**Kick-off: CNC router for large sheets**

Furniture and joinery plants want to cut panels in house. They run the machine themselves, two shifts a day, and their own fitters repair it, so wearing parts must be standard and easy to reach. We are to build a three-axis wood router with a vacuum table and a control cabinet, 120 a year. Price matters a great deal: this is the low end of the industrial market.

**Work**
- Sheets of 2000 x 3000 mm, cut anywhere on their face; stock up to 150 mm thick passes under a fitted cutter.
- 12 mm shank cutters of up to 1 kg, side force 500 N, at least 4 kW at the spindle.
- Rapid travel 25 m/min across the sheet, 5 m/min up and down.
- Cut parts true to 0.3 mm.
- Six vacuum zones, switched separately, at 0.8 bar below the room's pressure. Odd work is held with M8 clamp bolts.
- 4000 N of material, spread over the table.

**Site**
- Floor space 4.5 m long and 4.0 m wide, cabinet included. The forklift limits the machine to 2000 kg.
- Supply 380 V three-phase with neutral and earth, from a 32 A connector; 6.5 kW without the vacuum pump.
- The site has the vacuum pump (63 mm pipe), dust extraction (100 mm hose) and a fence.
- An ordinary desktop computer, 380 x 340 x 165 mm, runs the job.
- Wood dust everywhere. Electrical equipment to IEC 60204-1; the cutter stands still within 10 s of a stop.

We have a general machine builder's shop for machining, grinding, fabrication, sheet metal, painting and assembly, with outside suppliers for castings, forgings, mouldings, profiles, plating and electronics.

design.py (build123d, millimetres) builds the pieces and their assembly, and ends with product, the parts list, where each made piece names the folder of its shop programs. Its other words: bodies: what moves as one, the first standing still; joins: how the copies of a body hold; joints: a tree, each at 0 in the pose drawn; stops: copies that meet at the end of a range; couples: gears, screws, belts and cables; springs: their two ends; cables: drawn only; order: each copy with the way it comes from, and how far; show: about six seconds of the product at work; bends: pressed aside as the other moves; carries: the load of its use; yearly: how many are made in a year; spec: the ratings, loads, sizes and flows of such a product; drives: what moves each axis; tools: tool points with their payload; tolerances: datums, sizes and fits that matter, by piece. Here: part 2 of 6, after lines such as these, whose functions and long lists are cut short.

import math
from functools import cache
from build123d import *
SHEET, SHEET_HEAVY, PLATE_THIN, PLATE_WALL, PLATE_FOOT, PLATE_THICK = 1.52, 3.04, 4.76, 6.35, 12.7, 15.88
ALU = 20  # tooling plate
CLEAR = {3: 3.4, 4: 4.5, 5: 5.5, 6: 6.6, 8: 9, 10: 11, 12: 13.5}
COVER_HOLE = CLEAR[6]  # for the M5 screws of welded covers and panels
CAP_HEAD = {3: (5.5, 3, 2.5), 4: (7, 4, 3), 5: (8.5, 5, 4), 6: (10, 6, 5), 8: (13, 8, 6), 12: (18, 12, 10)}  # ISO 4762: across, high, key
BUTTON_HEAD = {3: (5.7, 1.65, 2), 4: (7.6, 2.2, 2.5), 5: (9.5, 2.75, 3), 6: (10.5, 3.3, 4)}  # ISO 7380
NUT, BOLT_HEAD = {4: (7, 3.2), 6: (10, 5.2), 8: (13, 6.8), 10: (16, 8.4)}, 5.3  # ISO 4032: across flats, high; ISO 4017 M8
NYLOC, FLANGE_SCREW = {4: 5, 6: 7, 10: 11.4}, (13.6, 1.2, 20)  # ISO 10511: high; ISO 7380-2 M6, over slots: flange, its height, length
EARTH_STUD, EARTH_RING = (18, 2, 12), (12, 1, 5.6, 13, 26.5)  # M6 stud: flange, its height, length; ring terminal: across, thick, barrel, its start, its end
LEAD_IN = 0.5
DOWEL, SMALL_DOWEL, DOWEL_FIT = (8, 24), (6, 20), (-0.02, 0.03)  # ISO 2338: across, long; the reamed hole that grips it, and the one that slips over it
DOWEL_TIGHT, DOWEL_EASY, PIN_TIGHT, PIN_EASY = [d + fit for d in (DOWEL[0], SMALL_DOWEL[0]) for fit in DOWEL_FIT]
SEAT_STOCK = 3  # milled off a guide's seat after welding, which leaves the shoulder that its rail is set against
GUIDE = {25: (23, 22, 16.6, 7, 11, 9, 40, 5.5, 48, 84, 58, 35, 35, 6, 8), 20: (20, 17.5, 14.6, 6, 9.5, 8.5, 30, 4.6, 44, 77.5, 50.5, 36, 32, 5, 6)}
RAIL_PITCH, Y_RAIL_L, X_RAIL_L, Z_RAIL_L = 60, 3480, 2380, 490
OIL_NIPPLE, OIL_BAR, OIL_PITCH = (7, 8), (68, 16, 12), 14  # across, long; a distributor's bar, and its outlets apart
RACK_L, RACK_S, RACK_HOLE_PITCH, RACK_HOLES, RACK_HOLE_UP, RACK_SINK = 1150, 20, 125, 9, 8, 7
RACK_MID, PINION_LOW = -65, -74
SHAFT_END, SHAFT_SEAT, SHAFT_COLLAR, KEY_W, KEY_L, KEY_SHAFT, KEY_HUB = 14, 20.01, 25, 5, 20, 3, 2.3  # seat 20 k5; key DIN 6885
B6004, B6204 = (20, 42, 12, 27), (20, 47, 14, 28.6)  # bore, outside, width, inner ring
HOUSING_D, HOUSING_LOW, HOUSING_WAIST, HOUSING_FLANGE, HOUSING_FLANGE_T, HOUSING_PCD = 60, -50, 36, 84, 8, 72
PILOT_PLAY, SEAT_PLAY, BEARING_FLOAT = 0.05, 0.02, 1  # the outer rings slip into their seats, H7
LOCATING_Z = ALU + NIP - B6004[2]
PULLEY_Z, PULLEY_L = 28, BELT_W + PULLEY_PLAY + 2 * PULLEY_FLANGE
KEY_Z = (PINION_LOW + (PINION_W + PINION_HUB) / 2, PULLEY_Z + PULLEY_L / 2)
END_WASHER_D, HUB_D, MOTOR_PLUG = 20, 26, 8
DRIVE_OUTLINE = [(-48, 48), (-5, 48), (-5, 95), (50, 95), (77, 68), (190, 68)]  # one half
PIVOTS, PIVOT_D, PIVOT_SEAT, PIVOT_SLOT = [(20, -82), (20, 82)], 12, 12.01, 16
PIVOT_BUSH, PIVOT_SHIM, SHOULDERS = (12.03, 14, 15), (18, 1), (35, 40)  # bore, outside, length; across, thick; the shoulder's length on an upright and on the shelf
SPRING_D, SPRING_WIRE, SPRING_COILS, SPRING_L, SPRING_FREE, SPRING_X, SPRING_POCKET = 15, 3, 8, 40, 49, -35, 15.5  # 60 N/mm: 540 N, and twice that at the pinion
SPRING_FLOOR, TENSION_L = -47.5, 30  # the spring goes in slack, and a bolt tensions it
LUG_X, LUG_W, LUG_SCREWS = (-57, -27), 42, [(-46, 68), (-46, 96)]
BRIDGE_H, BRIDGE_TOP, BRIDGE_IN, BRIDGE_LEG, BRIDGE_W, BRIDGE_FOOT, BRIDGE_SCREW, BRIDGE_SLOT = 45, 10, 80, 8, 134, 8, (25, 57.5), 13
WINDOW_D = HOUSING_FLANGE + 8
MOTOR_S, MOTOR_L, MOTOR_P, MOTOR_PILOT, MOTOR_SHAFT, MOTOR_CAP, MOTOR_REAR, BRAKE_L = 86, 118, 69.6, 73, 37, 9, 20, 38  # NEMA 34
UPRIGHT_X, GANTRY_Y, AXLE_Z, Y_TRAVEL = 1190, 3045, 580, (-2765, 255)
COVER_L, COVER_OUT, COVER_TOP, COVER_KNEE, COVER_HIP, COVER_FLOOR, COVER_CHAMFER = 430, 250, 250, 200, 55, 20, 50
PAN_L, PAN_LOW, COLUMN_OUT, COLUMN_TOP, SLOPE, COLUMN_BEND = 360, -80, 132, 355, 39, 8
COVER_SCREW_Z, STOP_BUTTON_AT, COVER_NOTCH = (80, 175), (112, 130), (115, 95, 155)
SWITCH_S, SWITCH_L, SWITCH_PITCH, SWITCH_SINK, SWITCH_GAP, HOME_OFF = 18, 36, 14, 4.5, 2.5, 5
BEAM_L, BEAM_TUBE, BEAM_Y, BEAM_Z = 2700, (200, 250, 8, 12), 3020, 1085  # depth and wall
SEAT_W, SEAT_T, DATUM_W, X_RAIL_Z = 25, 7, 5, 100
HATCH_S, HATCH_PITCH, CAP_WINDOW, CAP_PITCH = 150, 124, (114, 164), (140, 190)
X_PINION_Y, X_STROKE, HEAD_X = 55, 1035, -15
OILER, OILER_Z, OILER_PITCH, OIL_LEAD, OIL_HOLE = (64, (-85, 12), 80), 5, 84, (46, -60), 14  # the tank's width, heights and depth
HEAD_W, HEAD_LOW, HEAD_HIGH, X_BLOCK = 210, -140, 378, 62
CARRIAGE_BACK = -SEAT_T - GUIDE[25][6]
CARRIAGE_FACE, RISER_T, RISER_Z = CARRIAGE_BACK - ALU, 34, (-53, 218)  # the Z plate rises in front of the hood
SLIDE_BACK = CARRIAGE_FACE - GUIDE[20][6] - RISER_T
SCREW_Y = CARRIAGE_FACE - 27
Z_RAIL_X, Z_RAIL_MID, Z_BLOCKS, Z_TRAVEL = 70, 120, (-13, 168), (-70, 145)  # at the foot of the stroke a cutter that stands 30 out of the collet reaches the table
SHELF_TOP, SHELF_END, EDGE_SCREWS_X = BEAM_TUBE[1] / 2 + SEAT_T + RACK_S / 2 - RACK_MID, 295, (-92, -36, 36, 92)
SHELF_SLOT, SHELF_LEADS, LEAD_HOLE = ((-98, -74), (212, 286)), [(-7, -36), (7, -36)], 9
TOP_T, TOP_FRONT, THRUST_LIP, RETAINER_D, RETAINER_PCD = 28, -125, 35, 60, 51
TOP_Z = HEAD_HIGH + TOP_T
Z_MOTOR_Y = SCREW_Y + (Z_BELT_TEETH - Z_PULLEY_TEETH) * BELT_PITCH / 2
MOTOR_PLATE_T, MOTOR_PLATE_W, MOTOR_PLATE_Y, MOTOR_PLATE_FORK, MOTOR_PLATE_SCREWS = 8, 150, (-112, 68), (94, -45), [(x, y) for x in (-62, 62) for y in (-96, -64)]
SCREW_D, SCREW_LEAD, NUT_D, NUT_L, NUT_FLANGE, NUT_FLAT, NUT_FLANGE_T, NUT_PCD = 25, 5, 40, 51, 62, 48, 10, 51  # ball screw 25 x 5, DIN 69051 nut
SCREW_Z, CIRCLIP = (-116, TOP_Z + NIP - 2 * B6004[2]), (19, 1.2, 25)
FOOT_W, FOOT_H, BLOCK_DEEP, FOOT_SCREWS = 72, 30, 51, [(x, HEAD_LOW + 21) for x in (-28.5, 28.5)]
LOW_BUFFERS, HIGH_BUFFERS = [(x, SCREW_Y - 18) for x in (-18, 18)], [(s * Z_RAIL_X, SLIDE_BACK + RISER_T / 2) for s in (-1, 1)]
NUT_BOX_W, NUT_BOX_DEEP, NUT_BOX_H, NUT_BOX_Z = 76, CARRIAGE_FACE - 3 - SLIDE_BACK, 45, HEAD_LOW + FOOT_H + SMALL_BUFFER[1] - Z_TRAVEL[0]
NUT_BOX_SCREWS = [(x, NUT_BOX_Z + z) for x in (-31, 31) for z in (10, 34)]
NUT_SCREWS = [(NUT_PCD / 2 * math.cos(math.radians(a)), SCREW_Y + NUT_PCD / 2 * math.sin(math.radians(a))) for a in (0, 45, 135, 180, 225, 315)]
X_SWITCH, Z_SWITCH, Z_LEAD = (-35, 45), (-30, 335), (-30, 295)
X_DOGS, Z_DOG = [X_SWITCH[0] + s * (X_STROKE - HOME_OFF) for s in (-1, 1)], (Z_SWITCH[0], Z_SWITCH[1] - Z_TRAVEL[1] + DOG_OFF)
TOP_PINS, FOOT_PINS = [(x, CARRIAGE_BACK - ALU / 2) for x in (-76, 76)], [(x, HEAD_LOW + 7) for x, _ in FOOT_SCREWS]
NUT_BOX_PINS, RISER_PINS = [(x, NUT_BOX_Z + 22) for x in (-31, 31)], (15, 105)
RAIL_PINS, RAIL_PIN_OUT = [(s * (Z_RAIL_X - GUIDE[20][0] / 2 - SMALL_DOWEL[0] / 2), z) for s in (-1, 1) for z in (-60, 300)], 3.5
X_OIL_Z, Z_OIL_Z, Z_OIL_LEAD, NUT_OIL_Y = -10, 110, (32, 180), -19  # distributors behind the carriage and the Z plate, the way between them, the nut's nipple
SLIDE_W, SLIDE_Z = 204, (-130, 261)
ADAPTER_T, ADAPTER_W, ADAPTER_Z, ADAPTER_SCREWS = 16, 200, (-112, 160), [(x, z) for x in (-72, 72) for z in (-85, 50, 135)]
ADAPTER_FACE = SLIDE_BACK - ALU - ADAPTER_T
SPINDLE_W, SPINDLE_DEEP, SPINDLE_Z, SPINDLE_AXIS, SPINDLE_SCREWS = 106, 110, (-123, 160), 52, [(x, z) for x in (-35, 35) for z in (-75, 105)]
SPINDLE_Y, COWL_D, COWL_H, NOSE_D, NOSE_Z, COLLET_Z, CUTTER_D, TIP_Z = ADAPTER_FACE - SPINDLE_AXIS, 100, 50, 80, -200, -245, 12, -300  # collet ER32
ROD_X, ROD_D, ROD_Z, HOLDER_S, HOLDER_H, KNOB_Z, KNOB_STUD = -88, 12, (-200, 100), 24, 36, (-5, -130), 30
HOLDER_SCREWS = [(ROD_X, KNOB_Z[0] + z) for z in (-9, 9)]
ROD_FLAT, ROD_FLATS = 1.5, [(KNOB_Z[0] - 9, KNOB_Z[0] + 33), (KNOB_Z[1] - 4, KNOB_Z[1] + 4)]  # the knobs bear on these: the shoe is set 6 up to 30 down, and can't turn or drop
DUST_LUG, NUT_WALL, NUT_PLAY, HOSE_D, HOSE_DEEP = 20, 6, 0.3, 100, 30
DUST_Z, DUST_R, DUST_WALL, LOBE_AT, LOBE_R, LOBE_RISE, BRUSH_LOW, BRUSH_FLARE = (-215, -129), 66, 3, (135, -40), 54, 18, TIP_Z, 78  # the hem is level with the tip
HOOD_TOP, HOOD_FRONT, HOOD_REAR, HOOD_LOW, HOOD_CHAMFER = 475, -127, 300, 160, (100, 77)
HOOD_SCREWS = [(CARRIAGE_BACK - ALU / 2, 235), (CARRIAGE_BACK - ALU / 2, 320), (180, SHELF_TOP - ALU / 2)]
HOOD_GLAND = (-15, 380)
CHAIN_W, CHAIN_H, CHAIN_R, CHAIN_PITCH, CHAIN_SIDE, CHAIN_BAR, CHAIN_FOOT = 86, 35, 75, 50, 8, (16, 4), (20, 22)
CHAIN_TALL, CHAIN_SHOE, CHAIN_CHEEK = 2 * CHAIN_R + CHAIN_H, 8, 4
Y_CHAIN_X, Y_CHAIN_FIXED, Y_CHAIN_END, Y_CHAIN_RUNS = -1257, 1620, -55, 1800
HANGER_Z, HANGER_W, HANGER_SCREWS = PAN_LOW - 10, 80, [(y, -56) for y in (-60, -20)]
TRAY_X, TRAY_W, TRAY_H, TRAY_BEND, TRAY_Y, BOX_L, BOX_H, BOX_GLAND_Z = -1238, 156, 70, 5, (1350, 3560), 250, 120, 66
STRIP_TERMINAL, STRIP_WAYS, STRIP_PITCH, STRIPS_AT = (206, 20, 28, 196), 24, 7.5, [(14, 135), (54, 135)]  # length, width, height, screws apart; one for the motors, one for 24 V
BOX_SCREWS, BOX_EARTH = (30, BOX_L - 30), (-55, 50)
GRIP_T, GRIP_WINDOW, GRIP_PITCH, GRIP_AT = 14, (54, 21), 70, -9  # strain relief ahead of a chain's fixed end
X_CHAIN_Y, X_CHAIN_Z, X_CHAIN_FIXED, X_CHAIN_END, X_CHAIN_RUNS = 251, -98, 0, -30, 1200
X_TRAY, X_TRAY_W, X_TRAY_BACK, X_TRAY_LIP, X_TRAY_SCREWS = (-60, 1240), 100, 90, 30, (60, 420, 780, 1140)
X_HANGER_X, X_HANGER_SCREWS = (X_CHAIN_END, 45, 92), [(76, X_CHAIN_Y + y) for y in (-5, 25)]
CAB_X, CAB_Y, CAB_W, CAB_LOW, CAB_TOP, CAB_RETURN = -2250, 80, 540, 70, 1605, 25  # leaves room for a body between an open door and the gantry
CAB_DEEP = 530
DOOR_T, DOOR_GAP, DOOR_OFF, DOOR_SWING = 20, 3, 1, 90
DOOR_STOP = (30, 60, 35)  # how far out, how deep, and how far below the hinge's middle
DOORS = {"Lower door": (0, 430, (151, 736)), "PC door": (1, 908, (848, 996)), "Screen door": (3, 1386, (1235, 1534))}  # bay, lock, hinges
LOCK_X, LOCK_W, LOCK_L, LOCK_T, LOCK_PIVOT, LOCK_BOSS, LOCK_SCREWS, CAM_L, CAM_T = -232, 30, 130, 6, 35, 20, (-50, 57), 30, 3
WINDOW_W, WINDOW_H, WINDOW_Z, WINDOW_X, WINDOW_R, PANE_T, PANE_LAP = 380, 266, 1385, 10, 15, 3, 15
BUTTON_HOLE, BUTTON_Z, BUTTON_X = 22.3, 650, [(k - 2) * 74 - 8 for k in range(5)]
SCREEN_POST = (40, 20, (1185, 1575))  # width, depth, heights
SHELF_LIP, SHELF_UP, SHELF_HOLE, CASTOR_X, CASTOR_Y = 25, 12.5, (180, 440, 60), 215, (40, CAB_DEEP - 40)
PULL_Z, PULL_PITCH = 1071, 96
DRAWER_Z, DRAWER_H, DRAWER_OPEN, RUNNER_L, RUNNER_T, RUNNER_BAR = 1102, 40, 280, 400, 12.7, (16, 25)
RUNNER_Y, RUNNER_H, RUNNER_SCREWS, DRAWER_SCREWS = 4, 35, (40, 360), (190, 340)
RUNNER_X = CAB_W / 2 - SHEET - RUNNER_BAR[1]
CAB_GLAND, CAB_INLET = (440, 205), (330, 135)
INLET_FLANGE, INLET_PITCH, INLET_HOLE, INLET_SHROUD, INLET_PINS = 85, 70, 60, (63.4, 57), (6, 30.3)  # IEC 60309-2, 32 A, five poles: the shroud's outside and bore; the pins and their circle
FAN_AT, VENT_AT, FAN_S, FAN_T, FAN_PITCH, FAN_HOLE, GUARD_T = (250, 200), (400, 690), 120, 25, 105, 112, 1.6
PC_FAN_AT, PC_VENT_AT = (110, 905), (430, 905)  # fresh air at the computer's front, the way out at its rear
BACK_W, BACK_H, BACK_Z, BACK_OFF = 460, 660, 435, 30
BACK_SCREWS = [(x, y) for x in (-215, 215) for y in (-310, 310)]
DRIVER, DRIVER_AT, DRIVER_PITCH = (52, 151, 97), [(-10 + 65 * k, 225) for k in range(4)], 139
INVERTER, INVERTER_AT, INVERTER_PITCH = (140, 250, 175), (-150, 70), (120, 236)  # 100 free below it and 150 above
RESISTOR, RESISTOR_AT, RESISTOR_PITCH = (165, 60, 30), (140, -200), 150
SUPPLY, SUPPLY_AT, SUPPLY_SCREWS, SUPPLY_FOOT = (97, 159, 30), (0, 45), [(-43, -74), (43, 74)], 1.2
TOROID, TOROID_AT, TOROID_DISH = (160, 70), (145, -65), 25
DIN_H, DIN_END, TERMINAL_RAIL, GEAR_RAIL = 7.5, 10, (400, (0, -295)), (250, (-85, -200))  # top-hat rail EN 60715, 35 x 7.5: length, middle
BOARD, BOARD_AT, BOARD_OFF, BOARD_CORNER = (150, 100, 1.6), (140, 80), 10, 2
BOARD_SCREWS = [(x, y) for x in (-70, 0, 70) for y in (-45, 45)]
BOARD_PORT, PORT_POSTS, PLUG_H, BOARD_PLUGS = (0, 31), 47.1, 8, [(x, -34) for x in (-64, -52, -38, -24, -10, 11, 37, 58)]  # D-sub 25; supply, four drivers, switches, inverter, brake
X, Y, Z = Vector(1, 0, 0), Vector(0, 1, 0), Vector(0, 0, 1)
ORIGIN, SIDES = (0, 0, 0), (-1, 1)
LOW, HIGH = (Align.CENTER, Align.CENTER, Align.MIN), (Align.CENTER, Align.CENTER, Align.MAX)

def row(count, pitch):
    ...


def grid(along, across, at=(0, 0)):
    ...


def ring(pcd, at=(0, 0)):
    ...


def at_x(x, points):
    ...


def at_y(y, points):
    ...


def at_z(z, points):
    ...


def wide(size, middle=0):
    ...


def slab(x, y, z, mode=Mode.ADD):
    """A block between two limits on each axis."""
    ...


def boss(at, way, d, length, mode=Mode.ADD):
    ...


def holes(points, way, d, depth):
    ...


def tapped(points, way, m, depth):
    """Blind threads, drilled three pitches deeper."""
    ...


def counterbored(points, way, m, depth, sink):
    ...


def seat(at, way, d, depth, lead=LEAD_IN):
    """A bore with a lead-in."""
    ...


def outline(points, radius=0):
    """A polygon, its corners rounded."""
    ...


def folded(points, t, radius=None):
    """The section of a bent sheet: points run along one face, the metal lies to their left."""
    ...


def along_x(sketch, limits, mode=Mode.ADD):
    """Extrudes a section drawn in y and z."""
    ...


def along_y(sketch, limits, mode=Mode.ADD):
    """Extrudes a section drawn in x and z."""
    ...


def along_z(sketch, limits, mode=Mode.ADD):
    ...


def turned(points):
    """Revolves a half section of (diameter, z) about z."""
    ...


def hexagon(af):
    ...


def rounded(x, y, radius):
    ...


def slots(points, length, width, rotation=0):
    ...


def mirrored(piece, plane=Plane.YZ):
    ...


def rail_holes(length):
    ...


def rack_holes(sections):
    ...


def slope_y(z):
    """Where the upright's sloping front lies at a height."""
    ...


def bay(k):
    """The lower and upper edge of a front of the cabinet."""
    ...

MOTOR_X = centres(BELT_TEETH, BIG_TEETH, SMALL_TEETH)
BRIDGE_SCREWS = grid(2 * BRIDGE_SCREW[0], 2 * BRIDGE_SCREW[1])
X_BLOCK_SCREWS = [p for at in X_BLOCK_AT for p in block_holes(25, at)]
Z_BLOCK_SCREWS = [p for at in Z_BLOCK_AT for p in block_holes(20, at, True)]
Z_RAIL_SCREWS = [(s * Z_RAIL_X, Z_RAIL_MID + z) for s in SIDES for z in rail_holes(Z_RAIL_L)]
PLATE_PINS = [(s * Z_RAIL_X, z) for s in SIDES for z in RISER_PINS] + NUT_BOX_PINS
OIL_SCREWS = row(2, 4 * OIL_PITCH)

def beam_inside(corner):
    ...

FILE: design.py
def make_cap_frame():
    with BuildPart() as frame:
        along_z(beam_inside(6), (-PLATE_WALL, 0))
        along_z(rounded(*map(wide, CAP_WINDOW), 12), (-PLATE_WALL, 0), Mode.SUBTRACT)
        holes(at_z(0, grid(*CAP_PITCH)), -Z, 5, PLATE_WALL)
    return frame.part


def make_beam_cap():
    with BuildPart() as cap:
        along_z(rounded(wide(BEAM_TUBE[0]), wide(BEAM_TUBE[1]), BEAM_TUBE[3]), (0, PLATE_WALL))
        holes(at_z(0, grid(*CAP_PITCH)), Z, COVER_HOLE, PLATE_WALL)
        holes([(x, OILER_Z, 0) for x in row(2, OILER_PITCH)], Z, 6, PLATE_WALL)
        holes([(*OIL_LEAD, 0)], Z, OIL_HOLE, PLATE_WALL)
    return cap.part


def make_beam_hatch():
    with BuildPart() as hatch:
        along_z(rounded(wide(HATCH_S), wide(HATCH_S), 8), (0, SHEET))
        holes([ORIGIN], Z, SHELF_HOLE[2], SHEET)
        holes(at_z(0, grid(HATCH_PITCH, HATCH_PITCH)), Z, COVER_HOLE, SHEET)
    return hatch.part


def seat_bar(length, places):
    with BuildPart() as bar:
        Box(length, SEAT_W, SEAT_T, align=LOW)
        holes([(x, 0, SEAT_T) for x in places], -Z, 6, SEAT_T)
    return bar.part


def make_x_rail_seat():
    with BuildPart() as bar:
        add(seat_bar(X_RAIL_L, rail_holes(X_RAIL_L)))
        slab(wide(X_RAIL_L), (GUIDE[25][0] / 2, SEAT_W / 2 + DATUM_W), (0, SEAT_T + SEAT_STOCK))
    return bar.part


def make_x_rack_seat():
    with BuildPart() as bar:
        add(seat_bar(2 * RACK_L, rack_holes(2)))
        slab(wide(2 * RACK_L), (RACK_HOLE_UP, SEAT_W / 2), (0, SEAT_T + SEAT_STOCK))  # the rack's back stands against this shoulder
    return bar.part


def trim(t, *corners):
    """Cuts a corner off a facet, square to the sheet."""
    extrude(Face(Wire.make_polygon(corners)), 2 * t, both=True, mode=Mode.SUBTRACT)


def make_cover_shell():
    """Top, outer side and pan of a drive cover; the two ends are welded to its edges."""
    t, inner, step = SHEET, COVER_L / 2 - SHEET, COVER_OUT - COVER_CHAMFER
    section = [(0.5, PAN_LOW), (COLUMN_OUT, PAN_LOW), (COLUMN_OUT, COVER_FLOOR), (step, COVER_FLOOR), (COVER_OUT, COVER_HIP), (COVER_OUT, COVER_KNEE), (step, COVER_TOP), (COLUMN_OUT + 1, COVER_TOP)]
    top, low = -slope_y(COVER_TOP) - 2 * t, PAN_L / 2 - t
    with BuildPart() as shell:
        along_y(folded(section, t), wide(2 * inner))
        for s in SIDES:
            slab((0, step - t), (s * top, s * COVER_L), (COVER_KNEE, COVER_TOP), Mode.SUBTRACT)
            slab((0, step - t), (s * low, s * COVER_L), (PAN_LOW, COVER_HIP), Mode.SUBTRACT)
            for y, z0, z1 in ((top, COVER_TOP, COVER_KNEE), (low, COVER_FLOOR, COVER_HIP)):
                corner, down = Vector(step, s * y, z0), Vector(COVER_CHAMFER, 0, z1 - z0).normalized()
                behind = corner - down * 3 * t
                trim(t, corner + down * t, behind, (behind.X, s * COVER_L, behind.Z), (COVER_OUT, s * COVER_L, z1), (COVER_OUT, s * (inner - 2 * t), z1))
                slab((COVER_OUT - 2 * t, COVER_OUT), (s * (inner - 2 * t), s * COVER_L), wide(4 * t, z1), Mode.SUBTRACT)  # corner relief
        slab((0, COVER_NOTCH[0]), COVER_NOTCH[1:], (PAN_LOW, PAN_LOW + t), Mode.SUBTRACT)  # the cables' way in
    return shell.part


def make_right_cover_end():
    t, step, end, pan = SHEET, COVER_OUT - COVER_CHAMFER, -COVER_L / 2, -PAN_L / 2
    section = [(slope_y(COVER_TOP), COVER_TOP), (end, COVER_KNEE), (end, COVER_HIP), (pan, COVER_FLOOR), (pan, PAN_LOW)]
    with BuildPart() as cover:
        along_x(folded(section, t), (-PLATE_THICK, COVER_OUT))
        along_x(outline([(pan - 6 * t, COVER_FLOOR - 2 * t), (pan + 2 * t, COVER_FLOOR + 6 * t), (pan + 2 * t, PAN_LOW), (pan - 6 * t, PAN_LOW)]), (COLUMN_OUT, COVER_OUT), Mode.SUBTRACT)
        trim(t, (step, slope_y(COVER_TOP), COVER_TOP), (COVER_OUT, slope_y(COVER_TOP), COVER_TOP), (COVER_OUT, slope_y(COVER_KNEE + t), COVER_KNEE + t))
        trim(t, (step, pan, COVER_FLOOR), (COVER_OUT, pan, COVER_FLOOR), (COVER_OUT, end + t, COVER_HIP - t))
        holes([(-PLATE_THICK / 2, end, z) for z in COVER_SCREW_Z], Y, COVER_HOLE, t)
        holes([(STOP_BUTTON_AT[0], end, STOP_BUTTON_AT[1])], Y, BUTTON_HOLE, t)
    return cover.part


def make_left_cover_end():
    return mirrored(make_right_cover_end())


# ======== Reduction unit, three alike

def make_drive_plate():
    with BuildPart() as plate:
        along_z(outline(DRIVE_OUTLINE + [(x, -y) for x, y in DRIVE_OUTLINE[::-1]], 5), (0, ALU))
        seat(ORIGIN, Z, HOUSING_D, ALU)
        holes(at_z(0, ring(HOUSING_PCD)), Z, 5, ALU)
        holes([(MOTOR_X + x, y, 0) for x, y in BRIDGE_SCREWS], Z, 6, ALU)
        holes([(*PIVOTS[0], 0)], Z, PIVOT_BUSH[1], ALU)
        along_z(slots(PIVOTS[1:], PIVOT_SLOT, PIVOT_D + 0.4), (0, ALU), Mode.SUBTRACT)
        holes([(DRIVE_OUTLINE[1][0], PIVOTS[1][1], ALU / 2)], X, SPRING_POCKET, SPRING_X + SPRING_L - DRIVE_OUTLINE[1][0])
    return plate.part


def make_spring_lug():
    with BuildPart() as lug:
        slab(LUG_X, wide(LUG_W, PIVOTS[1][1]), (0, ALU))
        counterbored(at_z(ALU, LUG_SCREWS), -Z, 5, ALU, 5.5)
        holes([(LUG_X[1], PIVOTS[1][1], ALU / 2)], -X, SPRING_POCKET, LUG_X[1] - SPRING_FLOOR)
        holes([(LUG_X[0], PIVOTS[1][1], ALU / 2)], X, 8, SPRING_FLOOR - LUG_X[0])
    return lug.part


def make_spring_seat():
    with BuildPart() as disc:
        Cylinder(SPRING_D / 2, SHEET_HEAVY, align=HIGH)
    return disc.part


def make_mesh_spring():
    with BuildPart() as spring:
        Cylinder(SPRING_D / 2, SPRING_L, align=LOW)
        Hole(SPRING_D / 2 - SPRING_WIRE)
    return spring.part


# The housing's outside and inside as (diameter, z), from the pinion's end up
HOUSING_OUT = [(HOUSING_D - 2, HOUSING_LOW), (HOUSING_D, HOUSING_LOW + 1), (HOUSING_D, -HOUSING_FLANGE_T), (HOUSING_FLANGE, -HOUSING_FLANGE_T), (HOUSING_FLANGE, 0),
               (HOUSING_D - PILOT_PLAY, 0), (HOUSING_D - PILOT_PLAY, ALU - LEAD_IN), (HOUSING_D - PILOT_PLAY - 2 * LEAD_IN, ALU)]
FLOATING_SEAT, LOCATING_SEAT, FLOATING_TOP = B6204[1] + SEAT_PLAY, B6004[1] + SEAT_PLAY, HOUSING_LOW + B6204[2]
HOUSING_IN = [(FLOATING_SEAT + 2 * LEAD_IN, HOUSING_LOW), (FLOATING_SEAT, HOUSING_LOW + LEAD_IN), (FLOATING_SEAT, FLOATING_TOP + BEARING_FLOAT), (HOUSING_WAIST, FLOATING_TOP + BEARING_FLOAT),
              (HOUSING_WAIST, LOCATING_Z), (LOCATING_SEAT, LOCATING_Z), (LOCATING_SEAT, ALU - LEAD_IN), (LOCATING_SEAT + 2 * LEAD_IN, ALU)]


def make_bearing_housing():
    with BuildPart() as housing:
        turned(HOUSING_OUT + HOUSING_IN[::-1])
        holes(at_z(0, ring(HOUSING_PCD)), -Z, CLEAR[5], HOUSING_FLANGE_T)
        tapped(at_z(ALU, ring(RETAINER_PCD)), -Z, 4, 9)
    return housing.part


# Diameter and upper end of each step of the pinion shaft, from the pinion up; the steps end short, so that the hubs clamp the inner rings
SHAFT_LOW = PINION_LOW + 0.5
SHAFT_STEPS = [(SHAFT_END - 0.02, HOUSING_LOW + 0.5), (SHAFT_SEAT, FLOATING_TOP), (SHAFT_COLLAR, LOCATING_Z), (SHAFT_SEAT, ALU), (SHAFT_END - 0.02, PULLEY_Z + PULLEY_L - 0.5)]
SHAFT_THREAD = 11


def shaft_profile():
    """The outside as (diameter, z), with a lead-in at each step."""
    points, z0 = [], SHAFT_LOW
    for k, (d, z1) in enumerate(SHAFT_STEPS):
        points += [(d - 2 * LEAD_IN, z0), (d, z0 + LEAD_IN)] if k < 2 else [(d, z0)]
        points += [(d, z1 - LEAD_IN), (d - 2 * LEAD_IN, z1)] if k > 2 else [(d, z1)]
        z0 = z1
    return points


def make_pinion_shaft():
    top = SHAFT_STEPS[-1][1]
    with BuildPart() as shaft:
        turned([(0, SHAFT_LOW), *shaft_profile(), (0, top)])
        tapped([(0, 0, SHAFT_LOW)], Z, 5, SHAFT_THREAD)
        tapped([(0, 0, top)], -Z, 5, SHAFT_THREAD)
        along_x(slots([(0, z) for z in KEY_Z], KEY_L, KEY_W, 90), (SHAFT_END / 2 - KEY_SHAFT, SHAFT_END), Mode.SUBTRACT)
    return shaft.part


def make_end_washer():
    with BuildPart() as washer:
        Cylinder(END_WASHER_D / 2, SHEET_HEAVY, align=LOW)
        Hole(CLEAR[5] / 2)
    return washer.part


def bridge_section():
    a, b = BRIDGE_IN / 2, BRIDGE_IN / 2 + BRIDGE_LEG
    half = [(a, BRIDGE_H - BRIDGE_TOP), (a, 0), (BRIDGE_W / 2, 0), (BRIDGE_W / 2, BRIDGE_FOOT), (b, BRIDGE_FOOT), (b, BRIDGE_H)]
    return half + [(-y, z) for y, z in half[::-1]]


def make_motor_bridge():
    with BuildPart() as bridge:
        along_x(outline(bridge_section()), wide(MOTOR_S))
        seat((0, 0, BRIDGE_H), -Z, MOTOR_PILOT + 0.1, BRIDGE_TOP)
        holes(at_z(BRIDGE_H, grid(MOTOR_P, MOTOR_P)), -Z, 6, BRIDGE_TOP)
        along_z(slots(BRIDGE_SCREWS, BRIDGE_SLOT, CLEAR[6]), (0, BRIDGE_FOOT), Mode.SUBTRACT)
    return bridge.part


# ======== Head

def on_shelf(points):
    """Points of the reduction unit as x and y of the shelf."""
    return [(-y, X_PINION_Y + x) for x, y in points]


def make_carriage():
    with BuildPart() as plate:
        slab(wide(HEAD_W), (CARRIAGE_FACE, CARRIAGE_BACK), (HEAD_LOW, HEAD_HIGH))
        counterbored(at_y(CARRIAGE_FACE, X_BLOCK_SCREWS), Y, 6, ALU, 7)
        counterbored([(x, CARRIAGE_FACE, SHELF_TOP - ALU / 2) for x in EDGE_SCREWS_X], Y, 8, ALU, 9)
        holes(at_y(CARRIAGE_FACE, Z_RAIL_SCREWS), Y, 5, ALU)
        holes(at_y(CARRIAGE_FACE, FOOT_SCREWS), Y, 6, ALU)
        holes([(Z_SWITCH[0], CARRIAGE_FACE, Z_SWITCH[1] + z) for z in row(2, SWITCH_PITCH)], Y, 4, ALU)
        holes([(X_SWITCH[0] + x, CARRIAGE_FACE, X_SWITCH[1]) for x in row(2, SWITCH_PITCH)], Y, 4, ALU)
        holes([(x, CARRIAGE_FACE, X_OIL_Z) for x in OIL_SCREWS], Y, 4, ALU)
        holes(at_y(CARRIAGE_FACE, [Z_LEAD, Z_OIL_LEAD]), Y, LEAD_HOLE, ALU)
        holes(at_y(CARRIAGE_FACE, FOOT_PINS + RAIL_PINS), Y, PIN_TIGHT, ALU)
        holes(at_z(HEAD_HIGH, TOP_PINS), -Z, PIN_EASY, SMALL_DOWEL[1] / 2 + 3)
        tapped([(x, CARRIAGE_BACK - ALU / 2, HEAD_HIGH) for x in EDGE_SCREWS_X], -Z, 8, 18)
        for s in SIDES:
            tapped(at_x(s * HEAD_W / 2, HOOD_SCREWS[:2]), -s * X, 5, 11)
    return plate.part


def make_shelf():
    low = SHELF_TOP - ALU
    with BuildPart() as shelf:
        slab(wide(HEAD_W), (CARRIAGE_BACK, SHELF_END), (low, SHELF_TOP))
        holes([(0, X_PINION_Y, low)], Z, WINDOW_D, ALU)
        holes(at_z(low, on_shelf(PIVOTS)), Z, PIVOT_SEAT, ALU)
        holes(at_z(low, on_shelf(LUG_SCREWS)), Z, 5, ALU)
        holes(at_z(low, X_HANGER_SCREWS), Z, 6, ALU)
        holes(at_z(low, SHELF_LEADS), Z, LEAD_HOLE, ALU)
        along_z(rounded(*SHELF_SLOT, 8), (low, SHELF_TOP), Mode.SUBTRACT)
        tapped([(x, CARRIAGE_BACK, low + ALU / 2) for x in EDGE_SCREWS_X], Y, 8, 17)
        for s in SIDES:
            tapped(at_x(s * HEAD_W / 2, HOOD_SCREWS[2:]), -s * X, 5, 11)
    return shelf.part


def make_top_plate():
    with BuildPart() as plate:
        slab(wide(HEAD_W), (TOP_FRONT, CARRIAGE_BACK), (HEAD_HIGH, TOP_Z))
        seat((0, SCREW_Y, TOP_Z), -Z, B6004[1], TOP_Z - SCREW_Z[1])
        holes([(0, SCREW_Y, TOP_Z)], -Z, THRUST_LIP, TOP_T)
        tapped(at_z(TOP_Z, ring(RETAINER_PCD, (0, SCREW_Y))), -Z, 4, 9)
        tapped(at_z(TOP_Z, MOTOR_PLATE_SCREWS), -Z, 6, 14)
        counterbored([(x, CARRIAGE_BACK - ALU / 2, TOP_Z) for x in EDGE_SCREWS_X], -Z, 8, TOP_T, 9)
        tapped(at_z(HEAD_HIGH, HIGH_BUFFERS), Z, 4, 12)
        holes(at_z(TOP_Z, TOP_PINS), -Z, PIN_TIGHT, TOP_T)
    return plate.part


def make_bearing_retainer():
    with BuildPart() as retainer:
        Cylinder(RETAINER_D / 2, SHEET_HEAVY, align=LOW)
        Hole(THRUST_LIP / 2)
        holes(at_z(0, ring(RETAINER_PCD)), Z, CLEAR[4], SHEET_HEAVY)
    return retainer.part


def make_z_motor_plate():
    w, fork, (front, rear), root = MOTOR_PLATE_W / 2, MOTOR_PLATE_FORK[0] / 2, MOTOR_PLATE_Y, MOTOR_PLATE_FORK[1]
    with BuildPart() as plate:
        along_z(outline([(-w, front), (-fork, front), (-fork, root), (fork, root), (fork, front), (w, front), (w, rear), (-w, rear)], 8), (0, MOTOR_PLATE_T))
        seat((0, Z_MOTOR_Y, 0), Z, MOTOR_PILOT + 0.1, MOTOR_PLATE_T)
        holes(at_z(0, grid(MOTOR_P, MOTOR_P, (0, Z_MOTOR_Y))), Z, 6, MOTOR_PLATE_T)
        along_z(slots(MOTOR_PLATE_SCREWS, BRIDGE_SLOT, CLEAR[6], 90), (0, MOTOR_PLATE_T), Mode.SUBTRACT)
    return plate.part


def make_foot_block():
    front, top = CARRIAGE_FACE - BLOCK_DEEP, HEAD_LOW + FOOT_H
    with BuildPart() as block:
        slab(wide(FOOT_W), (front, CARRIAGE_FACE), (HEAD_LOW, top))
        seat((0, SCREW_Y, top), -Z, B6004[1], top - SCREW_Z[0] + B6004[2] + 0.5)  # the bearing floats
        holes([(0, SCREW_Y, top)], -Z, THRUST_LIP, FOOT_H)
        counterbored(at_y(front, FOOT_SCREWS), Y, 6, BLOCK_DEEP, 10)
        tapped(at_z(top, LOW_BUFFERS), -Z, 4, 11.5)
        holes(at_y(CARRIAGE_FACE, FOOT_PINS), -Y, PIN_EASY, SMALL_DOWEL[1] / 2 + 3)
    return block.part


def make_nut_housing():
    top = NUT_BOX_Z + NUT_BOX_H
    with BuildPart() as box:
        slab(wide(NUT_BOX_W), (SLIDE_BACK, SLIDE_BACK + NUT_BOX_DEEP), (NUT_BOX_Z, top))
        seat((0, SCREW_Y, top), -Z, NUT_D + 0.1, NUT_BOX_H)
        tapped(at_z(top, NUT_SCREWS), -Z, 6, 12)
        tapped(at_y(SLIDE_BACK, NUT_BOX_SCREWS), Y, 6, 14)
        holes(at_y(SLIDE_BACK, NUT_BOX_PINS), Y, PIN_EASY, SMALL_DOWEL[1] / 2 + 3)
    return box.part


def make_riser():
    with BuildPart() as riser:
        slab(wide(GUIDE[20][8]), (0, RISER_T), RISER_Z)
        holes([(x - Z_RAIL_X, 0, z) for x, z in Z_BLOCK_SCREWS if x > 0], Y, CLEAR[5], RISER_T)
        holes([(0, 0, z) for z in RISER_PINS], Y, PIN_TIGHT, RISER_T)
    return riser.part


def make_z_plate():
    face = SLIDE_BACK - ALU
    with BuildPart() as plate:
        along_y(rounded(wide(SLIDE_W), SLIDE_Z, 4), (face, SLIDE_BACK))
        counterbored(at_y(face, Z_BLOCK_SCREWS), Y, 5, ALU, 9.5)
        counterbored(at_y(face, NUT_BOX_SCREWS), Y, 6, ALU, 7)
        holes(at_y(face, ADAPTER_SCREWS), Y, 8, ALU)
        holes(at_y(face, PLATE_PINS), Y, PIN_TIGHT, ALU)
        holes([(0, face, Z_OIL_Z + z) for z in OIL_SCREWS], Y, 4, ALU)
        tapped(at_y(SLIDE_BACK, [Z_DOG]), -Y, 8, 13)
    return plate.part


def make_spindle_plate():
    back = ADAPTER_FACE + ADAPTER_T
    with BuildPart() as plate:
        along_y(rounded(wide(ADAPTER_W), ADAPTER_Z, 4), (ADAPTER_FACE, back))
        holes(at_y(back, ADAPTER_SCREWS), -Y, CLEAR[8], ADAPTER_T)
        counterbored(at_y(back, SPINDLE_SCREWS), -Y, 8, ADAPTER_T, 9)
        counterbored(at_y(back, HOLDER_SCREWS), -Y, 5, ADAPTER_T, 6)
    return plate.part


def make_rod_holder():
    with BuildPart() as holder:
        slab(wide(HOLDER_S, ROD_X), (SPINDLE_Y - HOLDER_S / 2, ADAPTER_FACE), wide(HOLDER_H, KNOB_Z[0]))
        seat((ROD_X, SPINDLE_Y, KNOB_Z[0] + HOLDER_H / 2), -Z, ROD_D + 0.1, HOLDER_H)
        holes([(ROD_X - HOLDER_S / 2, SPINDLE_Y, KNOB_Z[0])], X, 6, HOLDER_S / 2)
        tapped(at_y(ADAPTER_FACE, HOLDER_SCREWS), -Y, 5, 12)
    return holder.part


def make_shoe_rod():
    with BuildPart() as rod:
        boss((0, 0, ROD_Z[0]), Z, ROD_D, ROD_Z[1] - ROD_Z[0])
        for z in ROD_FLATS:
            slab((-ROD_D, ROD_FLAT - ROD_D / 2), wide(ROD_D), z, Mode.SUBTRACT)
    return rod.part


def dust_room(inset):
    """The shoe's body, or its room: two rounds and what joins them, its underside rising to the hose port."""
    far = Vector(LOBE_AT)
    way, across, lean = far.normalized(), Z.cross(far.normalized()), (DUST_R - LOBE_R) / far.length
    touch = [way * lean + across * s * math.sqrt(1 - lean ** 2) for s in SIDES]
    corners = [touch[0] * (DUST_R - inset), far + touch[0] * (LOBE_R - inset), far + touch[1] * (LOBE_R - inset), touch[1] * (DUST_R - inset)]
    low, start, end = DUST_Z[0] + inset, DUST_R, LOBE_AT[0] + LOBE_R + 1
    with BuildPart() as body:
        with BuildSketch(Plane.XY.offset(low)):
            Circle(DUST_R - inset)
            with Locations(LOBE_AT):
                Circle(LOBE_R - inset)
            Polygon(*[(p.X, p.Y) for p in corners], align=None)
        extrude(amount=DUST_Z[1] - inset - low)
        along_y(outline([(start, low), (end, low), (end, low + LOBE_RISE)]), wide(4 * DUST_R), Mode.SUBTRACT)
    return body.part


def make_dust_shoe():
    """About the spindle's axis."""
    lug, wall, (flats, high) = wide(30, KNOB_Z[1]), ROD_X - DUST_LUG + NUT_WALL, NUT[6]
    with BuildPart() as shoe:
        add(dust_room(0))
        along_z(rounded((ROD_X - DUST_LUG, -DUST_R + 6), wide(HOLDER_S), 4), (DUST_Z[1] - 40, lug[1]))
        add(dust_room(DUST_WALL), mode=Mode.SUBTRACT)
        boss((0, 0, DUST_Z[0]), Z, 2 * DUST_R - 2, 10)
        holes([(0, 0, DUST_Z[0])], Z, 2 * DUST_R - 20, 10)
        holes([(0, 0, DUST_Z[0])], Z, 2 * DUST_R - 10, 7)  # the brush's back is glued in here
        holes([(0, 0, DUST_Z[1])], -Z, NOSE_D + 4, DUST_WALL)
        boss((*LOBE_AT, DUST_Z[1]), -Z, 2 * LOBE_R - 2, HOSE_DEEP + DUST_WALL)
        holes([(*LOBE_AT, DUST_Z[1])], -Z, HOSE_D, HOSE_DEEP)  # socket for the sleeve of a 100 mm hose
        holes([(*LOBE_AT, DUST_Z[1])], -Z, HOSE_D - 2 * DUST_WALL, HOSE_DEEP + DUST_WALL)
        holes([(ROD_X, 0, lug[1])], -Z, ROD_D + 0.4, 60)
        holes([(ROD_X - DUST_LUG, 0, KNOB_Z[1])], X, CLEAR[6], DUST_LUG)
        slab((wall, wall + high + NUT_PLAY), wide(flats + NUT_PLAY), (KNOB_Z[1] - flats / math.sqrt(3), lug[1]), Mode.SUBTRACT)  # the knob draws its nut against this slot's outer wall
    return shoe.part


def hood_line():
    return [(HOOD_REAR, HOOD_LOW), (HOOD_REAR, HOOD_TOP - HOOD_CHAMFER[1]), (HOOD_REAR - HOOD_CHAMFER[0], HOOD_TOP), (HOOD_FRONT, HOOD_TOP), (HOOD_FRONT, HEAD_HIGH)]


def make_hood_top():
    with BuildPart() as top:
        along_x(folded(hood_line(), SHEET, 4), wide(HEAD_W))
    return top.part


def make_hood_left():
    with BuildPart() as side:
        along_x(outline(hood_line() + [(CARRIAGE_FACE, HEAD_HIGH), (CARRIAGE_FACE, HOOD_LOW)], 4 + SHEET), (0, SHEET))
        holes(at_x(0, HOOD_SCREWS), X, COVER_HOLE, SHEET)
    return side.part


def make_hood_right():
    with BuildPart() as side:
        add(make_hood_left())
        holes([(0, *HOOD_GLAND)], X, 25.4, SHEET)
    return side.part


# ======== Chain trays and hangers

def chain_feet(x, y, way, along=CHAIN_FOOT[0], across=CHAIN_FOOT[1]):
    """The two screws of a chain's end at x, y; the chain leaves along way."""
    return [(x + way.X * along - way.Y * s * across, y + way.Y * along + way.X * s * across) for s in SIDES]


def grip_feet(x, y, way):
    return chain_feet(x, y, way, GRIP_AT, GRIP_PITCH / 2)


STRIP_FEET = [(x, y + dy) for x, y in STRIPS_AT for dy in row(2, STRIP_TERMINAL[3])]


def make_y_tray():
    w = TRAY_W / 2
    with BuildPart() as tray:
        along_y(folded([(-w, TRAY_H), (-w, 0), (w, 0), (w, TRAY_H)], SHEET, TRAY_BEND), (0, TRAY_Y[1] - TRAY_Y[0]))
        holes(at_z(0, chain_feet(Y_CHAIN_X - TRAY_X, Y_CHAIN_FIXED - TRAY_Y[0], Y)), Z, CLEAR[6], SHEET)
        holes(at_z(0, grip_feet(Y_CHAIN_X - TRAY_X, Y_CHAIN_FIXED - TRAY_Y[0], Y)), Z, CLEAR[4], SHEET)
        holes(at_z(0, STRIP_FEET), Z, CLEAR[4], SHEET)
        holes([(-w, y, TRAY_H / 2) for y in BOX_SCREWS], X, 6.4, TRAY_W)  # for clinch nuts
    return tray.part


def make_junction_box():
    w, t = TRAY_W / 2 + SHEET, SHEET
    with BuildPart() as box:
        along_y(folded([(w, 0), (w, BOX_H), (-w, BOX_H), (-w, 0)], t), (0, BOX_L))
        along_x(folded([(BOX_L + 2 * t, 2 * t), (BOX_L + 2 * t, BOX_H), (-2 * t, BOX_H), (-2 * t, 0)], t), wide(2 * w - 4 * t - 1))
        slab(wide(GRIP_WINDOW[0] + 10, Y_CHAIN_X - TRAY_X), (BOX_L, BOX_L + 2 * t), (0, CHAIN_H), Mode.SUBTRACT)  # the cables' way to the chain
        for s in SIDES:  # clear of the tray's bends
            slab(wide(2 * TRAY_BEND, s * TRAY_W / 2), (BOX_L, BOX_L + 2 * t), (0, t + TRAY_BEND), Mode.SUBTRACT)
        holes([(0, -2 * t, BOX_GLAND_Z)], Y, 50.4, t)
        holes([(-w, y, TRAY_H / 2) for y in BOX_SCREWS], X, COVER_HOLE, 2 * w)
    return box.part


def make_y_hanger():
    """About the left pinion's axis."""
    t, y = PLATE_THIN, sum(p[0] for p in HANGER_SCREWS) / 2
    with BuildPart() as hanger:
        along_y(folded([(Y_CHAIN_X + UPRIGHT_X - CHAIN_W / 2, HANGER_Z), (PLATE_THICK + t, HANGER_Z), (PLATE_THICK + t, HANGER_SCREWS[0][1] + 12)], t), wide(HANGER_W, y))
        holes(at_x(PLATE_THICK, HANGER_SCREWS), X, CLEAR[6], t)
        holes(at_z(HANGER_Z, chain_feet(Y_CHAIN_X + UPRIGHT_X, Y_CHAIN_END, Y)), Z, CLEAR[6], t)
    return hanger.part


def make_x_tray():
    back, low = BEAM_TUBE[0], X_CHAIN_Z - SHEET
    with BuildPart() as tray:
        along_x(folded([(back, X_CHAIN_Z + X_TRAY_BACK), (back, low), (back + X_TRAY_W, low), (back + X_TRAY_W, low + X_TRAY_LIP)], SHEET), X_TRAY)
        holes([(x, back, X_CHAIN_Z + X_TRAY_BACK - 15) for x in X_TRAY_SCREWS], Y, CLEAR[6], SHEET)
        holes(at_z(low, chain_feet(X_CHAIN_FIXED, X_CHAIN_Y, X)), Z, CLEAR[6], SHEET)
        holes(at_z(low, grip_feet(X_CHAIN_FIXED, X_CHAIN_Y, X)), Z, CLEAR[4], SHEET)
    return tray.part


def make_x_hanger():
    t, (tip, web, end), low, high = PLATE_THIN, X_HANGER_X, X_CHAIN_Z + CHAIN_TALL + CHAIN_SHOE, SHELF_TOP - ALU - PLATE_THIN
    with BuildPart() as hanger:
        along_y(folded([(tip, low), (web, low), (web, high), (end, high)], t), wide(CHAIN_W, X_CHAIN_Y))
        holes(at_z(high, X_HANGER_SCREWS), Z, CLEAR[6], t)
        holes(at_z(low, chain_feet(X_CHAIN_END, X_CHAIN_Y, X)), Z, CLEAR[6], t)
    return hanger.part


# ======== Cabinet

def cabinet_side():
    w = CAB_W / 2
    with BuildPart() as side:
        along_z(folded([(w - CAB_RETURN, 0), (w, 0), (w, CAB_DEEP), (w - CAB_RETURN, CAB_DEEP)], SHEET), (CAB_LOW, CAB_TOP))
    return side.part

SIDE_HOLES = [(CAB_GLAND, 50.4), (CAB_INLET, INLET_HOLE), *[(p, CLEAR[4]) for p in grid(INLET_PITCH, INLET_PITCH, CAB_INLET)]]


def make_cabinet_right():
    with BuildPart() as side:
        add(cabinet_side())
        for place, d in SIDE_HOLES:
            holes([(CAB_W / 2, *place)], -X, d, SHEET)
    return side.part


def make_cabinet_left():
    with BuildPart() as side:
        add(mirrored(cabinet_side()))
        for place in (FAN_AT, VENT_AT, PC_FAN_AT, PC_VENT_AT):  # the power bay and the computer's breathe only through their filters, and their fans keep them above the room's pressure
            holes([(-CAB_W / 2, *place)], X, FAN_HOLE, SHEET)
            holes(at_x(-CAB_W / 2, grid(FAN_PITCH, FAN_PITCH, place)), X, CLEAR[4], SHEET)
    return side.part


def make_screen_post():
    """A channel that stiffens the rear where the screen hangs; its legs stand on y = 0."""
    w, deep, z = SCREEN_POST
    with BuildPart() as post:
        along_z(folded([(-w / 2, 0), (-w / 2, -deep), (w / 2, -deep), (w / 2, 0)], SHEET), z)
    return post.part


def make_door_stop():
    """Stands on the cabinet's side below a hinge; the open door's edge meets its front."""
    with BuildPart() as block:
        slab((0, DOOR_STOP[0]), (0, DOOR_STOP[1]), wide(PLATE_FOOT))
    return block.part


def cabinet_tier(t):
    """A channel between the sides: its face lies on z = 0, its lips hang down."""
    front, rear, w = SHEET, CAB_DEEP - 2 * SHEET, CAB_W / 2 - SHEET
    with BuildPart() as tier:
        along_x(folded([(rear, -SHELF_LIP), (rear, 0), (front, 0), (front, -SHELF_LIP)], t), wide(2 * w))
        for s in SIDES:
            for y in ((0, front + 3 * t), (rear - 3 * t, CAB_DEEP)):
                slab((s * (w - 3), s * w), y, (-SHELF_LIP, 0), Mode.SUBTRACT)
    return tier.part


def make_cabinet_top():
    return cabinet_tier(SHEET)


def make_cabinet_shelf():
    with BuildPart() as shelf:
        add(cabinet_tier(SHEET))
        holes([(*SHELF_HOLE[:2], 0)], -Z, SHELF_HOLE[2], SHEET)
    return shelf.part


def make_cabinet_floor():
    with BuildPart() as floor:
        add(cabinet_tier(SHEET_HEAVY))
        holes([(s * CASTOR_X, y, 0) for s in SIDES for y in CASTOR_Y], -Z, CLEAR[10], SHEET_HEAVY)
    return floor.part


REAR_W, REAR_SCREWS = CAB_W - 6 * SHEET, [(x, BACK_Z - CAB_LOW + z) for x, z in BACK_SCREWS]


def make_cabinet_rear():
    """Lying flat, its outside up."""
    with BuildPart() as rear:
        slab(wide(REAR_W), (0, CAB_TOP - CAB_LOW), (0, SHEET))
        holes(at_z(0, REAR_SCREWS), Z, CLEAR[6], SHEET)
    return rear.part


def pan(w, h, deep, t=SHEET):
    """A sheet with four edges bent up; its outside lies on z = 0."""
    with BuildPart() as tray:
        along_y(folded([(-w / 2, deep), (-w / 2, 0), (w / 2, 0), (w / 2, deep)], t), wide(h - 4 * t - 0.6))
        along_x(folded([(-h / 2, deep), (-h / 2, 0), (h / 2, 0), (h / 2, deep)], t), wide(w - 4 * t - 0.6))
    return tray.part


def on_front(k, points):
    """Points x, z of the cabinet as points of that front, which lies face down."""
    return [(x, sum(bay(k)) / 2 - z) for x, z in points]


def door(name):
    k, lock, _ = DOORS[name]
    with BuildPart() as leaf:
        add(pan(CAB_W, bay(k)[1] - bay(k)[0], DOOR_T - DOOR_OFF))
        holes(at_z(0, on_front(k, [(LOCK_X, lock + LOCK_PIVOT)])), Z, LOCK_BOSS + 0.4, SHEET)
        holes(at_z(0, on_front(k, [(LOCK_X, lock + z) for z in LOCK_SCREWS])), Z, CLEAR[4], SHEET)
    return leaf.part


def make_lower_door():
    with BuildPart() as leaf:
        add(door("Lower door"))
        holes(at_z(0, on_front(0, [(x, BUTTON_Z) for x in BUTTON_X])), Z, BUTTON_HOLE, SHEET)
    return leaf.part


def make_pc_door():
    return door("PC door")


def make_screen_door():
    (x, y), = on_front(3, [(WINDOW_X, WINDOW_Z)])
    with BuildPart() as leaf:
        add(door("Screen door"))
        along_z(rounded(wide(WINDOW_W, x), wide(WINDOW_H, y), WINDOW_R), (0, SHEET), Mode.SUBTRACT)
    return leaf.part


def make_pane():
    with BuildPart() as pane:
        along_z(rounded(wide(WINDOW_W + 2 * PANE_LAP), wide(WINDOW_H + 2 * PANE_LAP), WINDOW_R), (0, PANE_T))
    return pane.part


def make_drawer_front():
    with BuildPart() as front:
        add(pan(CAB_W, bay(2)[1] - bay(2)[0], DOOR_T - DOOR_OFF))
        holes(at_z(0, on_front(2, [(x, PULL_Z) for x in row(2, PULL_PITCH)])), Z, CLEAR[4], SHEET)
    return front.part


DRAWER_W, DRAWER_Y = 2 * (RUNNER_X - RUNNER_T), (SHEET - DOOR_T, RUNNER_L)


def make_drawer_tray():
    with BuildPart() as tray:
        add(pan(DRAWER_W, DRAWER_Y[1] - DRAWER_Y[0], DRAWER_H))
        holes([(-DRAWER_W / 2, RUNNER_Y + y - sum(DRAWER_Y) / 2, DRAWER_H / 2) for y in DRAWER_SCREWS], X, CLEAR[4], DRAWER_W)
    return tray.part


def make_runner_bar():
    with BuildPart() as bar:
        slab((0, RUNNER_L), wide(RUNNER_BAR[0]), (-RUNNER_BAR[1], 0))
        tapped([(x, 0, 0) for x in RUNNER_SCREWS], -Z, 4, 8)
    return bar.part


DRIVER_SCREWS = [(x, y + dy) for x, y in DRIVER_AT for dy in row(2, DRIVER_PITCH)]
DIN_SCREWS = [(x + dx, y) for length, (x, y) in (TERMINAL_RAIL, GEAR_RAIL) for dx in row(2, length - 2 * DIN_END)]
RESISTOR_SCREWS = [(RESISTOR_AT[0] + x, RESISTOR_AT[1]) for x in row(2, RESISTOR_PITCH)]
SUPPLY_FEET = [(SUPPLY_AT[0] + x, SUPPLY_AT[1] + y) for x, y in SUPPLY_SCREWS]


def on_board(points):
    return [(BOARD_AT[0] + x, BOARD_AT[1] + y) for x, y in points]


def make_backplate():
    t = PLATE_THIN
    with BuildPart() as plate:
        along_z(rounded(wide(BACK_W), wide(BACK_H), 5), (-t, 0))
        holes(at_z(0, BACK_SCREWS), -Z, CLEAR[6], t)
        holes(at_z(0, DRIVER_SCREWS + DIN_SCREWS + RESISTOR_SCREWS + grid(*INVERTER_PITCH, INVERTER_AT)), -Z, 4, t)
        holes(at_z(0, SUPPLY_FEET), -Z, 3, t)
        holes(at_z(0, on_board(BOARD_SCREWS)), -Z, CLEAR[3], t)
        holes([(*TOROID_AT, 0)], -Z, CLEAR[8], t)
    return plate.part


def make_interface_board():
    with BuildPart() as board:
        along_z(rounded(wide(BOARD[0]), wide(BOARD[1]), BOARD_CORNER), (0, BOARD[2]))
        holes(at_z(0, BOARD_SCREWS + [(BOARD_PORT[0] + x, BOARD_PORT[1]) for x in row(2, PORT_POSTS)]), Z, 3.2, BOARD[2])
    return board.part


# ======== Bought: fasteners

def make_cap_screw(m, length):
    d, h, key = CAP_HEAD[m]
    with BuildPart() as screw:
        turned([(0, -length), (m, -length), (m, 0), (d, 0), (d, 0.9 * h), (d - 0.2 * h, h), (0, h)])
        along_z(hexagon(key), (0.45 * h, h), Mode.SUBTRACT)
    return screw.part


def make_button_screw(m, length):
    d, h, key = BUTTON_HEAD[m]
    with BuildPart() as screw:
        turned([(0, -length), (m, -length), (m, 0), (d, 0), (d, 0.15 * h), (0.82 * d, 0.6 * h), (1.2 * key, h), (0, h)])
        along_z(hexagon(key), (0.35 * h, h), Mode.SUBTRACT)
    return screw.part


def make_flange_screw():
    (d, h, key), (flange, t, length) = BUTTON_HEAD[6], FLANGE_SCREW
    with BuildPart() as screw:
        turned([(0, -length), (6, -length), (6, 0), (flange, 0), (flange, t), (d, t), (1.2 * key, h), (0, h)])
        along_z(hexagon(key), (0.35 * h, h), Mode.SUBTRACT)
    return screw.part


def make_hexagon_bolt(length):
    with BuildPart() as bolt:
        along_z(hexagon(NUT[8][0]), (0, BOLT_HEAD))
        boss(ORIGIN, -Z, 8, length)
    return bolt.part


def hexagon_nut(m, af, h):
    with BuildPart() as nut:
        along_z(hexagon(af), (0, h))
        Hole(m / 2)
    return nut.part


def make_nut(m):
    return hexagon_nut(m, *NUT[m])


def make_nyloc_nut(m):
    af, h = NUT[m]
    with BuildPart() as nut:
        along_z(hexagon(af), (0, h))
        turned([(0, h), (0.94 * af, h), (0.8 * af, NYLOC[m]), (0, NYLOC[m])])
        Hole(m / 2)
    return nut.part


def make_earth_stud():
    d, h, length = EARTH_STUD
    with BuildPart() as stud:
        turned([(0, 0), (d, 0), (d, h), (6, h), (6, length), (0, length)])
    return stud.part


def make_earth_ring():
    d, t, barrel, start, end = EARTH_RING
    with BuildPart() as terminal:
        Cylinder(d / 2, t, align=LOW)
        slab((0, start + 1), wide(0.85 * barrel), (0, t))
        boss((start, 0, barrel / 2), X, barrel, end - start)
        holes([ORIGIN], Z, CLEAR[6], t)
    return terminal.part


def bush(bore, d, z):
    with BuildPart() as sleeve:
        turned([(bore, z[0]), (d, z[0]), (d, z[1]), (bore, z[1])])
    return sleeve.part


def make_clinch_nut():
    with BuildPart() as nut:
        turned([(5, -0.9), (6.4, -0.9), (6.4, 0), (8.7, 0), (8.7, 2), (5, 2)])
    return nut.part


def make_set_screw():
    with BuildPart() as screw:
        Cylinder(2, HUB_D / 2 - SHAFT_END / 2, align=HIGH)
        along_z(hexagon(2), (-2.5, 0), Mode.SUBTRACT)
    return screw.part


def make_dowel(size):
    d, length = size
    with BuildPart() as dowel:
        turned([(0, 0), (d - 1, 0), (d, 1.5), (d, length - 1.5), (d - 1, length), (0, length)])
    return dowel.part


def make_shoulder_screw(length):
    """ISO 7379, M10; its head bears on z = 0."""
    with BuildPart() as screw:
        turned([(0, -length - 16), (10, -length - 16), (10, -length - 3), (7.9, -length - 3), (7.9, -length), (PIVOT_D - 0.02, -length), (PIVOT_D - 0.02, 0), (18, 0), (18, 8), (0, 8)])
        along_z(hexagon(6), (3, 8), Mode.SUBTRACT)
    return screw.part


def key_seat(z, length, top, mode):
    """A key on a 14 mm shaft, or its seat; it points along x."""
    along_x(slots([(0, z)], length, KEY_W, 90), (SHAFT_END / 2 - KEY_SHAFT, top), mode)


def make_key():
    with BuildPart() as key:
        key_seat(0, KEY_L, SHAFT_END / 2 - KEY_SHAFT + KEY_W, Mode.ADD)
    return key.part


def make_buffer(size):
    d, h, m, stud = size
    with BuildPart() as buffer:
        turned([(0, -stud), (m, -stud), (m, 0), (d, 0), (d, h - 2), (d - 4, h), (0, h)])
    return buffer.part


def make_knob():
    with BuildPart() as knob:
        with BuildSketch(Plane.XY.offset(10)):
            Circle(16)
            with PolarLocations(18.5, 7):
                Circle(5, mode=Mode.SUBTRACT)
        extrude(amount=11)
        turned([(0, -KNOB_STUD), (6, -KNOB_STUD), (6, 0), (12, 0), (12, 10), (0, 10)])
    return knob.part


# ======== Bought: guides and drives

def rail_section(size, play=0):
    w, h, waist = GUIDE[size][:3]
    half = [(w / 2, 0), (w / 2, 0.45 * h), (waist / 2, 0.58 * h), (waist / 2, 0.68 * h), (w / 2, 0.8 * h), (w / 2, 0.95 * h), (w / 2 - 0.05 * h, h + play)]
    return outline([(y + play, z) for y, z in half] + [(-y - play, z) for y, z in half[::-1]])


def make_rail(size, length):
    _, h, _, hole, head, sink = GUIDE[size][:6]
    with BuildPart() as rail:
        along_x(rail_section(size), wide(length))
        holes([(x, 0, h) for x in rail_holes(length)], -Z, hole, h)
        holes([(x, 0, h) for x in rail_holes(length)], -Z, head, sink)
    return rail.part


def block_nipple(size):
    """The middle of a block's oil elbow."""
    return GUIDE[size][9] / 2 + OIL_NIPPLE[1] / 2, 0, (GUIDE[size][1] + GUIDE[size][6]) / 2
